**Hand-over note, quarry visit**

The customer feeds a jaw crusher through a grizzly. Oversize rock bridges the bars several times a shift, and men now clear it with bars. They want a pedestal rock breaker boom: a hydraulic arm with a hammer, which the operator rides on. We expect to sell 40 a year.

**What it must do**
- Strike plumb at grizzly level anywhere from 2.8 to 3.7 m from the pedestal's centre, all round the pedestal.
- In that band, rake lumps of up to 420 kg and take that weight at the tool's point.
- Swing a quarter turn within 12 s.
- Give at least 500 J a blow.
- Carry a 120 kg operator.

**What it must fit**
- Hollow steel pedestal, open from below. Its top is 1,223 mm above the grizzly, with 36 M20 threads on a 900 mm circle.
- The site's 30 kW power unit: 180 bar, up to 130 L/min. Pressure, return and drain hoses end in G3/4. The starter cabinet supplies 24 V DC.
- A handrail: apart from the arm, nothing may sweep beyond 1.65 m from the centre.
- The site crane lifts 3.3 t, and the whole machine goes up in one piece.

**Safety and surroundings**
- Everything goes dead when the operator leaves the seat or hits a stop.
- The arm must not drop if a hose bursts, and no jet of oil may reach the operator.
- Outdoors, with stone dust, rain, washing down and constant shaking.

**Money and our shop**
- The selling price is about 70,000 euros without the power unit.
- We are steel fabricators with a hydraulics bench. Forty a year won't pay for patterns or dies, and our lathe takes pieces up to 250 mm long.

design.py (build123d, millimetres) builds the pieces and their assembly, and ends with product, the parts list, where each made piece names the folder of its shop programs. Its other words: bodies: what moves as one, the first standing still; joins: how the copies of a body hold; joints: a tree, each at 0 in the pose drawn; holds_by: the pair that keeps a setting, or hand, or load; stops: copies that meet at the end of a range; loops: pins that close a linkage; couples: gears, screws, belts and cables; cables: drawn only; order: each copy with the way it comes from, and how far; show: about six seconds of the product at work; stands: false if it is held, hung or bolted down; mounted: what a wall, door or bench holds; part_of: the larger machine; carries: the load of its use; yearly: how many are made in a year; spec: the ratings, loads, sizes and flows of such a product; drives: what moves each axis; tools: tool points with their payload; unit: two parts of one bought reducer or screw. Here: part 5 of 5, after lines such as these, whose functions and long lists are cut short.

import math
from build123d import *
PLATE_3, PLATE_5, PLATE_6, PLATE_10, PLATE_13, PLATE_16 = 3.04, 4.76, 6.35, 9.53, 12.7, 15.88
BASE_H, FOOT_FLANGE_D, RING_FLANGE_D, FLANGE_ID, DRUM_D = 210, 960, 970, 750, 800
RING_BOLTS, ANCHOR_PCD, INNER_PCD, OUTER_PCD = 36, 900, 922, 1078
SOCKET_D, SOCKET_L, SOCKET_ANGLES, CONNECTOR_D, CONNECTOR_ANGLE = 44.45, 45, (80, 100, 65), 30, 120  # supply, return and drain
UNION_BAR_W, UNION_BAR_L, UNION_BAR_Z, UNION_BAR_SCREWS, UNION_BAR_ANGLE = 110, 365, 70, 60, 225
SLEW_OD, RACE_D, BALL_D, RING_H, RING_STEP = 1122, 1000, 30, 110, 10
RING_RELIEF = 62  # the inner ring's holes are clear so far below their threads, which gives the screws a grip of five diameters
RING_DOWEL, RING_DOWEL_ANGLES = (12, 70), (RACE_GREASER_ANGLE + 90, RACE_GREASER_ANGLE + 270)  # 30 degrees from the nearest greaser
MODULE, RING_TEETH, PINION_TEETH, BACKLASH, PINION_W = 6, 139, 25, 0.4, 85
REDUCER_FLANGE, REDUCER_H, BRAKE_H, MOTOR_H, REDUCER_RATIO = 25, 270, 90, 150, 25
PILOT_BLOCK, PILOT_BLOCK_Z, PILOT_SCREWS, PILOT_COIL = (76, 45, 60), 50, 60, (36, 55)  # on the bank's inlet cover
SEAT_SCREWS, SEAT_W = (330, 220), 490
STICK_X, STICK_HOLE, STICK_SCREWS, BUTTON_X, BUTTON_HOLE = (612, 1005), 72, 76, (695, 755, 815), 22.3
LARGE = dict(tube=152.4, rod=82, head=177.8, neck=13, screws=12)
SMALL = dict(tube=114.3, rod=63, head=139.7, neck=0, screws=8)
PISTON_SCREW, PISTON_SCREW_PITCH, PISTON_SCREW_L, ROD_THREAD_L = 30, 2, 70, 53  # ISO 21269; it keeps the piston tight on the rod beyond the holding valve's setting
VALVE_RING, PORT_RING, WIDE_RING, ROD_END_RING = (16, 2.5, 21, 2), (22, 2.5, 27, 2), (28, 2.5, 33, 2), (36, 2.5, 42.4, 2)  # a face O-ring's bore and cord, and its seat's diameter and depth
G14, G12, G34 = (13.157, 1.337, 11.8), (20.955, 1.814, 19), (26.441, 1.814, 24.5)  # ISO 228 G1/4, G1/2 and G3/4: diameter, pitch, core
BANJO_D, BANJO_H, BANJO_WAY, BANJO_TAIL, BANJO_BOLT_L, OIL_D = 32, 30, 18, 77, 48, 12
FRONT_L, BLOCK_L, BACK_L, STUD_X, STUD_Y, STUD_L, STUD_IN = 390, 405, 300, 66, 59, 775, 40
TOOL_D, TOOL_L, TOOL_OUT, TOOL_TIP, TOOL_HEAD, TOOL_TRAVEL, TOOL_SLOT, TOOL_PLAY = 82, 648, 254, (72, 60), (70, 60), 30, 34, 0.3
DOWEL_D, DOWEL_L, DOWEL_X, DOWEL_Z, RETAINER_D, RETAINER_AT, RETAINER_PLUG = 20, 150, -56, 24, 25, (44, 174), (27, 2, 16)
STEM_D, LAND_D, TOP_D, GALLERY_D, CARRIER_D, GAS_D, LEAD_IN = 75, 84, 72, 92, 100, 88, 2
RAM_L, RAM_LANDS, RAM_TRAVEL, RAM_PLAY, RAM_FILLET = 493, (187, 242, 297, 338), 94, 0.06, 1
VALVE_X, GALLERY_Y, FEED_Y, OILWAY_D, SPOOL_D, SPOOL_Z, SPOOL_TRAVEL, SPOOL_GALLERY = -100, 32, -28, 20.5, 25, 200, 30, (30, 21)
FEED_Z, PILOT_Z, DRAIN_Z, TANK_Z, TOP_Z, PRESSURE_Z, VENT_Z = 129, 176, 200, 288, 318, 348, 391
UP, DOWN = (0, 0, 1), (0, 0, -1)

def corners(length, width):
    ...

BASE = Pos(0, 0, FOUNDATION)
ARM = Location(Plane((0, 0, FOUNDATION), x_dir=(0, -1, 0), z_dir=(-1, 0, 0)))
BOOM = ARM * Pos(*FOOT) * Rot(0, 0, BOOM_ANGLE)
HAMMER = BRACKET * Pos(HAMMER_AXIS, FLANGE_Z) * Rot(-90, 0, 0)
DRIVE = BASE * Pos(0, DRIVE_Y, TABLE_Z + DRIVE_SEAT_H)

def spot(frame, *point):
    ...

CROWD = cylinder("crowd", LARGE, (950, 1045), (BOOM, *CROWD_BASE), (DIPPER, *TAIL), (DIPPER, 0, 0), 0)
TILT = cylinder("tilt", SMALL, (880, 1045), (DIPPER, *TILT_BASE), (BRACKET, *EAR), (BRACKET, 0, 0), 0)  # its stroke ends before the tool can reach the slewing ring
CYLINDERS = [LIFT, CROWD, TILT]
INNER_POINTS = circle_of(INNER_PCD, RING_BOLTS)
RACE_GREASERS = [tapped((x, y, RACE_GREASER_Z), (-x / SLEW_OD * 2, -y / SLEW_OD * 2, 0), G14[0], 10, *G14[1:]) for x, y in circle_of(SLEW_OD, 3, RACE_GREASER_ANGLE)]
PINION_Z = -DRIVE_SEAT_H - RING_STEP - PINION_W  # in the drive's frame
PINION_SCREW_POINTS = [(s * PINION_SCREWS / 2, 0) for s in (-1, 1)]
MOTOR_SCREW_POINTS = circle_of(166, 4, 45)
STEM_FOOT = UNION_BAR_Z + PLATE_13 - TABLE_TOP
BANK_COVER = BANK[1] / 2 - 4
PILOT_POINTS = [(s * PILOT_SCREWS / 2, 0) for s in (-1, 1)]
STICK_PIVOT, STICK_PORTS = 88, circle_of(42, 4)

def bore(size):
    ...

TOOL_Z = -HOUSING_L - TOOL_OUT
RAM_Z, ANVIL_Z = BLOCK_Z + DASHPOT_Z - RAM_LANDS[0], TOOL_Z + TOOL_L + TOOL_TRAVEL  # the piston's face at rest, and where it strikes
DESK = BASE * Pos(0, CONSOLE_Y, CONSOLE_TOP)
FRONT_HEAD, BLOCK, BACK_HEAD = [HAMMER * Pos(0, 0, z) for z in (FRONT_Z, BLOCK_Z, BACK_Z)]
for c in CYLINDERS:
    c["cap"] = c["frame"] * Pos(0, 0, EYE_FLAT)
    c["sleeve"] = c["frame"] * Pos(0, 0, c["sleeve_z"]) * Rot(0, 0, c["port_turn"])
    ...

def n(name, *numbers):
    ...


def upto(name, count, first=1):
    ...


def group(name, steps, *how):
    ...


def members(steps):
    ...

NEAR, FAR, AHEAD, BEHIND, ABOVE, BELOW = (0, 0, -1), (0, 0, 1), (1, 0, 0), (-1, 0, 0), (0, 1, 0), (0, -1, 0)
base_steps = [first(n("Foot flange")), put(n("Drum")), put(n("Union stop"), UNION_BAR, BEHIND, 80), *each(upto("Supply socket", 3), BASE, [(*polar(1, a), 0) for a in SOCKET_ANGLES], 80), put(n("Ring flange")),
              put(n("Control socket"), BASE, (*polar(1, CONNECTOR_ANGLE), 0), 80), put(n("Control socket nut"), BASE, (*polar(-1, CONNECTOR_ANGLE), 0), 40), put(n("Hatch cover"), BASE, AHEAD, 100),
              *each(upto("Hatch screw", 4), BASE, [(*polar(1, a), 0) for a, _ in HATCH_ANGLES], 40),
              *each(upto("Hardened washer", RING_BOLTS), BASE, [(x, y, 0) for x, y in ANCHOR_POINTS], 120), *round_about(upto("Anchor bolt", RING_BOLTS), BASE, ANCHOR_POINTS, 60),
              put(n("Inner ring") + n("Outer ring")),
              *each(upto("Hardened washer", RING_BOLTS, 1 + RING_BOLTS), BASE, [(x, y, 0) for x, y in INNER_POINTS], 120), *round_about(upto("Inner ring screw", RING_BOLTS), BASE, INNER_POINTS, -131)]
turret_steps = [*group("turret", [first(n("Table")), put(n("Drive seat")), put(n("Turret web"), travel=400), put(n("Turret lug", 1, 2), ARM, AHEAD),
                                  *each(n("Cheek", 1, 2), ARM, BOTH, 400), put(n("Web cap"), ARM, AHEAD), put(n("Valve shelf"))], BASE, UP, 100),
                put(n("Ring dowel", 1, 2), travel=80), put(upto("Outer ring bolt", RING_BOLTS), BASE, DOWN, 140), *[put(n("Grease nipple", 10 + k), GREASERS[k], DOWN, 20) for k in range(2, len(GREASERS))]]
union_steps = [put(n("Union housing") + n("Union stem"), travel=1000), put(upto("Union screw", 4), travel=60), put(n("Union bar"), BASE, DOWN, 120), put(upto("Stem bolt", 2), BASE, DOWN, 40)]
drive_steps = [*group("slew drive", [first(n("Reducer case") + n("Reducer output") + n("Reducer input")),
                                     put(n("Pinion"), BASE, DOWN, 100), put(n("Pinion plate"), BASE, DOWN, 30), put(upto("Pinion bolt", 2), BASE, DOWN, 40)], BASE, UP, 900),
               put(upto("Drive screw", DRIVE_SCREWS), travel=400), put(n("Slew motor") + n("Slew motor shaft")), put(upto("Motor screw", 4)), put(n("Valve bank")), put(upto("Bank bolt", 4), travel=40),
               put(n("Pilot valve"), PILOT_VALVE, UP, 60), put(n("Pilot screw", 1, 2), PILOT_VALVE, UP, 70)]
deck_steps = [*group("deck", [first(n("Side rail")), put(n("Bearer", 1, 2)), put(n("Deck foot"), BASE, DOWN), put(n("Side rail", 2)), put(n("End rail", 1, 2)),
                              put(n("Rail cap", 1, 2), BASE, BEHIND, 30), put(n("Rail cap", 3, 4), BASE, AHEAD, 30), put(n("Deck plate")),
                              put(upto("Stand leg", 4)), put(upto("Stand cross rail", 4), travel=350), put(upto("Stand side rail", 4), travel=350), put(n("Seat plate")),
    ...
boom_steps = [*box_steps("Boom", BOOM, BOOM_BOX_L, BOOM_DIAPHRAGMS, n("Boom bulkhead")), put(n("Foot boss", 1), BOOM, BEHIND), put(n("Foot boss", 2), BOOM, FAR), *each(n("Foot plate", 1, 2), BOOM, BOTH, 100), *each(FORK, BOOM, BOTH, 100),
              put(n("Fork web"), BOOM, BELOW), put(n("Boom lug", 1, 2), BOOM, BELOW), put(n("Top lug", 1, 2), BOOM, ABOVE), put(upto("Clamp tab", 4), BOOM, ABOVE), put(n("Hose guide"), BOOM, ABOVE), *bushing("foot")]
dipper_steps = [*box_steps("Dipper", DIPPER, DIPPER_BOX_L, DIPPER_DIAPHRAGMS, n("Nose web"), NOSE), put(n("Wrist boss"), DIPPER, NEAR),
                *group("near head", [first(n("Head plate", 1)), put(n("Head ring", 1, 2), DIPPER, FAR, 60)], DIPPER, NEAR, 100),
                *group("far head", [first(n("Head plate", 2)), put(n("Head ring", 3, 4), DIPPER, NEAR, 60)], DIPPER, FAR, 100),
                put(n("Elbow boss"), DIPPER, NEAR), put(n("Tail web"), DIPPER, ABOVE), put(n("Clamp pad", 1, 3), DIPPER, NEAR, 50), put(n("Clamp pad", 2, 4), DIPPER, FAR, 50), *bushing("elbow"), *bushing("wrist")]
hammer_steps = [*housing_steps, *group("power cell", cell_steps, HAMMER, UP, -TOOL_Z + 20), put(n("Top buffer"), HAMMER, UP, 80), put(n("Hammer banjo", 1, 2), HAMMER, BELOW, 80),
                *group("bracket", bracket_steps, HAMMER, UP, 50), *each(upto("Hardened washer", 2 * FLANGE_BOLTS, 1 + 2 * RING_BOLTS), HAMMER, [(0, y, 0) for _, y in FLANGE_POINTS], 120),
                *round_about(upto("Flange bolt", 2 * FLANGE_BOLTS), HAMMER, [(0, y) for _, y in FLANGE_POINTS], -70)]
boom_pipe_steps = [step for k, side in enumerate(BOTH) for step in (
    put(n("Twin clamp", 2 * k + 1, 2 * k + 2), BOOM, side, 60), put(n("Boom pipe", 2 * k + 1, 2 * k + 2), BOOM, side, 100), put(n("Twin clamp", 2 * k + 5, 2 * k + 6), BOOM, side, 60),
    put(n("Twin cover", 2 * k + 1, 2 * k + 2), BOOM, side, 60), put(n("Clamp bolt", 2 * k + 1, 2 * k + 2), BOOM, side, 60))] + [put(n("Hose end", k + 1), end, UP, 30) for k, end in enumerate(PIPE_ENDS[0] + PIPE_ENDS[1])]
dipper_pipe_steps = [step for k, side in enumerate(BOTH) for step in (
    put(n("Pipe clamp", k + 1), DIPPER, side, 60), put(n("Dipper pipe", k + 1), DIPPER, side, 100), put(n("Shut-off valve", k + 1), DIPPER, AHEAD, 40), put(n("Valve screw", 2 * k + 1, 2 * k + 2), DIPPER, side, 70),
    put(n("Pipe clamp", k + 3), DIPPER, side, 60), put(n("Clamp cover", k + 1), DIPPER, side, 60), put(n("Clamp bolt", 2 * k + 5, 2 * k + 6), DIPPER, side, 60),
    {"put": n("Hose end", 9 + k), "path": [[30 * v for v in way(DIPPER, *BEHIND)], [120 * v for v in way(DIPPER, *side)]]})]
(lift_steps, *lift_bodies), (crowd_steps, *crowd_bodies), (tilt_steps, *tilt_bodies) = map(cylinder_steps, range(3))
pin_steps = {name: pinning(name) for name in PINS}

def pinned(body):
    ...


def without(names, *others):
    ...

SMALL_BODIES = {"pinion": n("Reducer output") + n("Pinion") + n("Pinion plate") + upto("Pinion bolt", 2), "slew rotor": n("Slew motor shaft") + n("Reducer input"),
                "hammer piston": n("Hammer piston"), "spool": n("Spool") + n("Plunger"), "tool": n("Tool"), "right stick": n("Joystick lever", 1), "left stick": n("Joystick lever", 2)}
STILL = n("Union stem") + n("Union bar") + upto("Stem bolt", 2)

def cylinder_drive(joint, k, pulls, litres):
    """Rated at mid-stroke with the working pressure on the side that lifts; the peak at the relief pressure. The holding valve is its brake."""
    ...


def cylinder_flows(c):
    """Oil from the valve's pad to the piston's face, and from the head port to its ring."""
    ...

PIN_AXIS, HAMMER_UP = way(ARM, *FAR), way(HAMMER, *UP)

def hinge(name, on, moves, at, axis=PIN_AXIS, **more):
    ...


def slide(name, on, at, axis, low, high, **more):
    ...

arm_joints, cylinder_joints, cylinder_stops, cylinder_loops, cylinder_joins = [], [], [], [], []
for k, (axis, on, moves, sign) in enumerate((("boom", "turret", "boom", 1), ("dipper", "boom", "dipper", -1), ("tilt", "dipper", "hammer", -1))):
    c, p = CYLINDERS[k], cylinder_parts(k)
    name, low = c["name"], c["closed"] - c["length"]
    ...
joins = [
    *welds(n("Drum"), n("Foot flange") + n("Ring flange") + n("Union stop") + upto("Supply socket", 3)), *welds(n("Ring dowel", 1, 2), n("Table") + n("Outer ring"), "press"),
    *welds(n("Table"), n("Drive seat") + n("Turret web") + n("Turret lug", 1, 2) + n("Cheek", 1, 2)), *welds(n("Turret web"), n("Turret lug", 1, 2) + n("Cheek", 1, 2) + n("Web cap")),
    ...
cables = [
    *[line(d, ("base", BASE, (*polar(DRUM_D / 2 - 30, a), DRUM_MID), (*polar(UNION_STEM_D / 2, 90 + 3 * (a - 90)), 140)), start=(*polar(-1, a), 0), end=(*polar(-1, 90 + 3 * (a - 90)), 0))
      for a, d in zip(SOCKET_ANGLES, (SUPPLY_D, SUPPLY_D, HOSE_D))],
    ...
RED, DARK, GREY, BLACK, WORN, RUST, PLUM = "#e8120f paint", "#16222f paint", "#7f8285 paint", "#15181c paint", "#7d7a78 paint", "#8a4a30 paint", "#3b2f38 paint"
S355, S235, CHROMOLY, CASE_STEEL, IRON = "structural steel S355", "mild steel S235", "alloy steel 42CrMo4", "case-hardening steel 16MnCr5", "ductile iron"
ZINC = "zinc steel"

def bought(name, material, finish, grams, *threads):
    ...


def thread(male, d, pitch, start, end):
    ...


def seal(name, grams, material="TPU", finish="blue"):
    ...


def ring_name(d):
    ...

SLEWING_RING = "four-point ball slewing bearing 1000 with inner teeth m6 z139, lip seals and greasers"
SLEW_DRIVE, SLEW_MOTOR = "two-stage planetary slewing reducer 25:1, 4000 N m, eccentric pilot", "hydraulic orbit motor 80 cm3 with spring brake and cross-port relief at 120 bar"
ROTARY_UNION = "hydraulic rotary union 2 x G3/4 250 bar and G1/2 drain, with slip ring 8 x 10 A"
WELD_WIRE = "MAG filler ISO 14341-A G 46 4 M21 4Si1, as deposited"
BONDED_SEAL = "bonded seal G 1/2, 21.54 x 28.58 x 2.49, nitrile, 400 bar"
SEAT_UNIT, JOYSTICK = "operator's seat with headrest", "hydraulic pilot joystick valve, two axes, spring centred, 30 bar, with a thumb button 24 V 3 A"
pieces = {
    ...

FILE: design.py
    **{name: {"bought": size} for name, size in {
        "Hatch screw": "ISO4762 M8x16", "Inner ring screw": "ISO4017 M20x130", "Outer ring bolt": "ISO4017 M20x130", "Drive screw": "ISO4762 M16x50", "Pinion bolt": "ISO4017 M12x30",
        "Union screw": "ISO4762 M12x35", "Motor screw": "ISO4762 M12x35", "Stem bolt": "ISO4017 M12x30", "Bank bolt": "ISO4017 M10x25", "Deck bolt": "ISO4017 M16x40", "Seat bolt": "ISO4017 M10x20", "Joystick screw": "ISO4762 M6x12",
        "Fitting screw": "ISO4762 M6x10", "Screen bolt": "ISO4017 M8x12", "Clamp bolt": "ISO4017 M8x45", "Valve screw": "ISO4762 M8x50", "Keeper bolt": "ISO4017 M12x25", "Gland screw": "ISO4762 M12x45",
        "Pad screw": "ISO4762 M8x45", "Pilot screw": "ISO4762 M6x55", "Wall bolt": "ISO4017 M16x25", "Flange bolt": "ISO4017 M20x60", "Tie nut": "ISO4032 M24"}.items()},  # socket screws are class 12.9, bolts 10.9
    "Piston screw": bought(f"socket cap screw ISO 21269 M{PISTON_SCREW} x {PISTON_SCREW_PITCH} x {PISTON_SCREW_L}, class 12.9", "steel", "blackened steel", 670,
                           thread(True, PISTON_SCREW, PISTON_SCREW_PITCH, (0, 0, 0), (0, 0, -PISTON_SCREW_L))),
    **{name: {"bought": f"ORING {ring[0]}x{ring[1]}"} for name, ring in (("Valve ring", VALVE_RING), ("Port ring", PORT_RING), ("Spool ring", WIDE_RING), ("Rod end ring", ROD_END_RING))},
    "Tie stud": bought(f"tie stud M24 x {STUD_L}, class 10.9", "steel", "blackened steel", 2700, thread(True, 24, 3, (0, 0, 0), (0, 0, -60)), thread(True, 24, 3, (0, 0, STUD_IN - STUD_L), (0, 0, -STUD_L))),
    "Anchor bolt": {"bought": "ISO4017 M20x55", "hosted": True},
    "Hardened washer": bought("hardened washer EN 14399-6, 21 x 37 x 4, 300 HV", "steel", ZINC, 23),
    "Large gland ring": ring_name(bore(LARGE)), "Small gland ring": ring_name(bore(SMALL)), "Carrier ring": ring_name(CARRIER_D),
    "Inner ring": bought(SLEWING_RING, "steel", DARK, 150000, *[thread(False, 20, 2.5, (x, y, RING_RELIEF), (x, y, RING_H - RING_STEP)) for x, y in INNER_POINTS]),
    "Outer ring": bought(SLEWING_RING, "steel", DARK, 135000, *[thread(False, *G14[:2], h["at"], Vector(h["at"]) + Vector(h["along"]) * h["tap_depth"]) for h in RACE_GREASERS]),
    "Ring dowel": bought(f"spring pin ISO 8752 {RING_DOWEL[0]} x {RING_DOWEL[1]}", "spring steel", "blackened steel", 40),
    "Cell dowel": bought("hardened dowel pin 12 m6 x 40, steel, ISO 8734", "steel", "steel", 35),
    "Reducer case": bought(SLEW_DRIVE, "cast iron", RED, 38000, *[thread(False, 12, 1.75, (x, y, REDUCER_H), (x, y, REDUCER_H - 20)) for x, y in MOTOR_SCREW_POINTS]), "Reducer input": bought(SLEW_DRIVE, "steel", "steel", 7000),
    "Reducer output": bought(SLEW_DRIVE, "steel", "steel", 20000, *[thread(False, 12, 1.75, (x, y, PINION_Z + 0.5), (x, y, PINION_Z + 26.5)) for x, y in PINION_SCREW_POINTS]),
    "Slew motor": bought(SLEW_MOTOR, "cast iron", BLACK, 17000), "Slew motor shaft": bought(SLEW_MOTOR, "steel", "steel", 5000),
    "Union housing": bought(ROTARY_UNION, "cast iron", BLACK, 13000),
    "Union stem": bought(ROTARY_UNION, "steel", "steel", 21000, *[thread(False, 12, 1.75, (s * UNION_BAR_SCREWS / 2, 0, STEM_FOOT), (s * UNION_BAR_SCREWS / 2, 0, STEM_FOOT + 22)) for s in (-1, 1)]),
    "Valve bank": bought("valve bank, four pilot-operated sections and a 24 V 30 W hammer section, 130 L/min, relief 210 bar", "cast iron", "#2a3138 paint", 32000,
                         *[thread(False, 6, 1, (x, -BANK_COVER, PILOT_BLOCK_Z), (x, 12 - BANK_COVER, PILOT_BLOCK_Z)) for x, _ in PILOT_POINTS]),
    "Pilot valve": bought("3/2 pilot shut-off solenoid valve in a flanged block, normally shut and vented, 24 V 22 W, 50 bar", "steel", BLACK, 1700),
    "Holding valve": bought("flanged double over-centre valve with a flareless union SAE J514 size 12, 310 bar, set to 250 bar", "steel", DARK, 1700),
    **{name: bought(WELD_WIRE, S355, DARK, grams) for name, grams in (("Eye weld", 560), ("Small eye weld", 360), ("Large cap weld", 340), ("Small cap weld", 250))},
    "Head banjo": bought("banjo eye G1/2 with a flareless union SAE J514 size 12 for 3/4 inch tube, 310 bar", "steel", DARK, 290),
    "Banjo bolt": bought("banjo bolt G1/2, 350 bar", "steel", DARK, 150, thread(True, *G12[:2], (0, 0, 16 - BANJO_BOLT_L), (0, 0, -BANJO_BOLT_L))),
    "Port seal": bought(BONDED_SEAL, "steel", ZINC, 3.6), "Port seal lip": bought(BONDED_SEAL, "rubber NBR", "black", 0.3),
    "Breather": bought("sintered breather filter G1/2", "brass", "brass", 35, thread(True, *G12[:2], (0, 0, 0), (0, 0, 10))),
    "Hammer banjo": bought("long banjo swivel G3/4, 350 bar", "steel", ZINC, 620, thread(True, *G34[:2], (0, 0, 0), (0, 0, -13))),
    "Shut-off valve": bought("high-pressure block ball valve DN16 with a flareless union SAE J514 size 12, 310 bar", "steel", "#a08a70 paint", 1500),
    "Hose end": bought("hose end with a flareless union SAE J514 size 12 for 3/4 inch tube, 310 bar", "steel", ZINC, 290),
    "Twin clamp": bought("twin pipe clamp half DIN 3015-3, 19 mm", "PP", "grey plastic", 25), "Pipe clamp": bought("pipe clamp half DIN 3015-2, 19 mm", "PP", "grey plastic", 25),
    "Twin cover": bought("cover plate for a twin pipe clamp DIN 3015-3", "steel", ZINC, 80), "Clamp cover": bought("cover plate for a pipe clamp DIN 3015-2", "steel", ZINC, 80),
    "Hose collar": bought("rubber hose clip 32 mm", "rubber", "yellow plastic", 30), "Cable clip": bought("edge clip for 3 mm sheet with cable tie", "PA6", "black plastic", 4),
    "Hose tie": {**bought("hose bundling strap, 18 x 1.5", "PA6", "yellow plastic", 4), "flexible": True},
    "Seat cushion": bought(SEAT_UNIT, "vinyl on a steel pan", "#3a3838 plastic", 14000, *[thread(False, 10, 1.5, (x, y, 0), (x, y, 20)) for x, y in corners(*SEAT_SCREWS)]),
    "Seat back": bought(SEAT_UNIT, "vinyl on a steel pan", "#3a3838 plastic", 8000), "Headrest": bought(SEAT_UNIT, "vinyl on a steel pan", "#3a3838 plastic", 1000),
    "Joystick valve": bought(JOYSTICK, "cast iron", "#1c2630 plastic", 3200, *[thread(False, 6, 1, (x, y, 0), (x, y, 11)) for x, y in corners(STICK_SCREWS, STICK_SCREWS)]),
    "Joystick lever": bought(JOYSTICK, "PA6", "#1c2630 plastic", 250),
    "Emergency stop": bought("sealed mushroom emergency stop for a 22 mm hole, 2 NC, 24 V 3 A", "PA6", "red plastic", 56, thread(True, 22, 1.5, (0, 0, 0), (0, 0, -13))),
    "Start button": bought("sealed push button for a 22 mm hole, 1 NO, 24 V 3 A", "PA6", "white plastic", 35, thread(True, 22, 1.5, (0, 0, 0), (0, 0, -13))),
    "Stop button": bought("sealed push button for a 22 mm hole, 2 NC, 24 V 3 A", "PA6", "#3a8fd0 plastic", 35, thread(True, 22, 1.5, (0, 0, 0), (0, 0, -13))),
    "Button nut": bought("fixing ring M22 x 1.5", "PA6", "grey plastic", 4, thread(False, 22, 1.5, (0, 0, 0), (0, 0, 6))),
    "Seat switch": bought("seat presence switch, 1 NO, 24 V 5 A, IP67", "PA6", "black plastic", 60),
    "Terminal box": bought("terminal box IP65 with glands, 18 terminals and a safety relay with monitored reset, 3 NO, 24 V 6 A", "ABS", "#1f2f33 plastic", 300),
    "Control socket": bought("circular panel connector, 6 poles, 10 A, IP67", "brass", ZINC, 110, thread(True, CONNECTOR_D, 1.5, (0, 0, -2), (0, 0, -PLATE_16 - 12))),
    "Control socket nut": bought("panel nut M30 x 1.5", "brass", ZINC, 20, thread(False, CONNECTOR_D, 1.5, (0, 0, 0), (0, 0, 6))),
    **dict.fromkeys(("Grease nipple", "Second nipple"), bought("straight grease nipple DIN 71412 G1/4", "steel", ZINC, 13, thread(True, *G14[:2], (0, 0, -6.5), (0, 0, 0)))),
    "Dust seal": seal("pin dust seal 76 x 90 x 8", 18, finish="black"),
    "Large rod seal": seal("hydraulic rod seal 82 x 94 x 10, 400 bar", 22), "Small rod seal": seal("hydraulic rod seal 63 x 75 x 10, 400 bar", 16),
    "Large back-up ring": seal("uncut back-up ring 121.4 x 127 x 1.4, polyester elastomer, 400 bar", 1.8, "TPE", "white plastic"),
    "Small back-up ring": seal("uncut back-up ring 83.3 x 88.9 x 1.4, polyester elastomer, 400 bar", 1.3, "TPE", "white plastic"),
    "Large wiper": seal("snap-in rod wiper 82 x 92 x 7/11", 11), "Small wiper": seal("snap-in rod wiper 63 x 73 x 7/11", 9),
    "Large piston seal": seal("compact piston seal with guide rings, 5 inch bore", 100, "rubber NBR", "black"), "Small piston seal": seal("compact piston seal with guide rings, 3.5 inch bore", 70, "rubber NBR", "black"),
    "Stem seal": seal("hydraulic rod seal 75 x 87 x 10, 400 bar", 20), "Stem wiper": seal("snap-in rod wiper 75 x 85 x 7/11", 10), "Carrier seal": seal("gas and oil rod seal 72 x 84 x 10, 400 bar", 18),
    "Bottom buffer": seal("breaker bottom buffer, cast polyurethane", 2000, finish="yellow"), "Top buffer": seal("breaker top buffer, cast polyurethane", 520, finish="yellow"),
    "Bush dowel": bought("spring pin ISO 8752 20 x 150", "spring steel", "blackened steel", 235),
    "Retainer plug": bought("screw plug DIN 908 M27x2", "steel", ZINC, 90, thread(True, *RETAINER_PLUG[:2], (0, 0, 0), (0, 0, RETAINER_PLUG[2]))),
    "Small plug": bought("high-pressure taper socket plug M16x1.5", S235, "blackened steel", 12, thread(True, 16, 1.5, (0, 0, 0), (0, 0, 10))),
    "Large plug": bought("high-pressure taper socket plug M22x1.5", S235, "blackened steel", 24, thread(True, 22, 1.5, (0, 0, 0), (0, 0, 10))),
    "Gas valve": bought("nitrogen charging valve M16x1.5", "steel", ZINC, 55, thread(True, 16, 1.5, (0, 0, 0), (0, 0, 10))),
}

SLEW_RATIO = RING_TEETH / PINION_TEETH
IMPACT = round(ANVIL_Z - RAM_Z, 1)
BLOW = [{"move": {"hammer piston": RAM_TRAVEL - 4, "spool": SPOOL_TRAVEL}, "seconds": 0.2}, {"move": {"hammer piston": IMPACT, "spool": 0}, "seconds": 0.1}]

product = {
    "name": "Pedestal rock breaker boom",
    "yearly": 40,
    "pieces": pieces,
    "bodies": {
        "base": without(members(base_steps), n("Outer ring")) + STILL,
        "turret": without(n("Outer ring") + members(turret_steps + union_steps + drive_steps + deck_steps), STILL, *SMALL_BODIES.values()) + pinned("turret"),
        "boom": members(boom_steps + boom_pipe_steps) + pinned("boom"),
        "dipper": members(dipper_steps + dipper_pipe_steps) + pinned("dipper"),
        "hammer": without(members(hammer_steps), *SMALL_BODIES.values()) + pinned("hammer"),
        **{f"{c['name']} {part}": names for c, both in zip(CYLINDERS, (lift_bodies, crowd_bodies, tilt_bodies)) for part, names in zip(("barrel", "rod"), both)},
        **SMALL_BODIES,
    },
    "joins": joins,
    "joints": [
        hinge("slew", "base", "turret", spot(BASE, 0, 0, BASE_H + RING_H / 2), UP, range=[-180, 180]),
        *arm_joints,
        hinge("pinion", "turret", "pinion", spot(DRIVE, 0, 0, 0), UP),
        hinge("slew rotor", "turret", "slew rotor", spot(DRIVE, 0, 0, REDUCER_H), UP),
        *cylinder_joints,
        slide("hammer piston", "hammer", spot(BLOCK, 0, 0, BLOCK_L / 2), HAMMER_UP, 0, RAM_TRAVEL, holds_by="load"),
        slide("spool", "hammer", spot(BLOCK, VALVE_X, 0, TOP_Z), HAMMER_UP, 0, SPOOL_TRAVEL, holds_by="load"),
        slide("tool", "hammer", spot(FRONT_HEAD, 0, 0, RETAINER_AT[1]), HAMMER_UP, 0, TOOL_TRAVEL, holds_by="load", after={"hammer piston": RAM_TRAVEL / 2}),
        *[{"name": name, "type": "ball", "on": "turret", "moves": name, "at": spot(DESK, x, 0, STICK_PIVOT), "axis": UP, "range": [-18, 18], "holds_by": "hand"}
          for name, x in zip(("right stick", "left stick"), STICK_X)],
    ],
    "stops": [*cylinder_stops, *[{"joint": joint, "at": at, "between": [a, b]} for joint, at, a, b in (
        ("hammer piston", 0, "Hammer piston-1", "Cylinder block-1"), ("hammer piston", RAM_TRAVEL, "Hammer piston-1", "Seal carrier-1"), ("spool", 0, "Spool-1", "Cylinder block-1"),
        ("spool", SPOOL_TRAVEL, "Spool-1", "Back head-1"), ("tool", 0, "Tool-1", "Retainer-1"), ("tool", TOOL_TRAVEL, "Tool-1", "Thrust bush-1"))]],
    "loops": cylinder_loops,
    "couples": [{"follows": "pinion", "drive": "slew", "ratio": -SLEW_RATIO, "between": ["Pinion-1", "Inner ring-1"]},
                {"follows": "slew rotor", "drive": "pinion", "ratio": REDUCER_RATIO, "between": ["Reducer input-1", "Reducer output-1"], "unit": True}],
    "drives": [{"joint": "slew", "by": ["Slew motor-1", "Slew motor shaft-1"], "rated": 13000, "peak": 15000, "speed": 10, "brake": True},  # 110 N m at the motor with 100 bar, 139:1, 86% through the gears
               cylinder_drive("boom", 0, False, 60), cylinder_drive("dipper", 1, True, 60), cylinder_drive("tilt", 2, True, 38)],
    "tools": [{"on": "Tool-1", "at": spot(HAMMER, 0, 0, TOOL_Z), "payload_kg": 420}],
    "cables": cables,

    "order": [*base_steps, *turret_steps, *union_steps, *drive_steps, *deck_steps,
              *group("boom", boom_steps, ARM, (1, 1, 0), 500), *pin_steps["foot"],
              *group("lift cylinder", lift_steps, ARM, AHEAD, 2500), *pin_steps["lift_base"], *pin_steps["lift_rod"],
              *group("dipper", dipper_steps, BOOM, AHEAD, 400), *pin_steps["elbow"],
              *group("crowd cylinder", crowd_steps, CROWD["frame"], AHEAD, 400), *pin_steps["crowd_base"], *pin_steps["crowd_rod"],
              *group("hammer", hammer_steps, ARM, AHEAD, 400), *pin_steps["wrist"],
              *group("tilt cylinder", tilt_steps, TILT["frame"], AHEAD, 400), *pin_steps["tilt_base"], *pin_steps["tilt_rod"],
              *boom_pipe_steps, *dipper_pipe_steps],
    "show": [{"move": {"boom": 25, "dipper": 15, "right stick.tilt": 15}, "seconds": 1.2},
             {"move": {"slew": -60, "dipper": 52, "tilt": -45, "boom": 8, "right stick.tilt": 0, "left stick.lean": 15}, "seconds": 1.6},
             {"move": {"boom": -13, "tilt": -37, "left stick.lean": 0}, "seconds": 1}, {"move": {"tool": TOOL_TRAVEL, "hammer piston": IMPACT}, "seconds": 0.2}, *BLOW * 3,
             {"move": {"boom": 3, "dipper": -5, "tilt": 5, "tool": 0, "hammer piston": 0}, "seconds": 1.2},
             {"move": {"slew": 0, "boom": 0, "dipper": 0, "tilt": 0}, "seconds": 1.2}],
    "carries": [{"on": ["Seat cushion-1"], "newtons": 1200}],
    "stands": False,
    "mounted": ["Foot flange-1"],
    "part_of": "crusher station",  # the union's stem is reached from below, through the pedestal
    "spec": {"grams": 2900000, "volts": 24,
             "mates": [["Foot flange-1", f"PCD {ANCHOR_PCD}"], *[[socket, "G3/4"] for socket in upto("Supply socket", 3)]],
             "loads": [{"in": f"{c['name'].title()} barrel-1", "bar": 250} for c in CYLINDERS],
             "flows": [flow for c in CYLINDERS for flow in cylinder_flows(c)]},
}
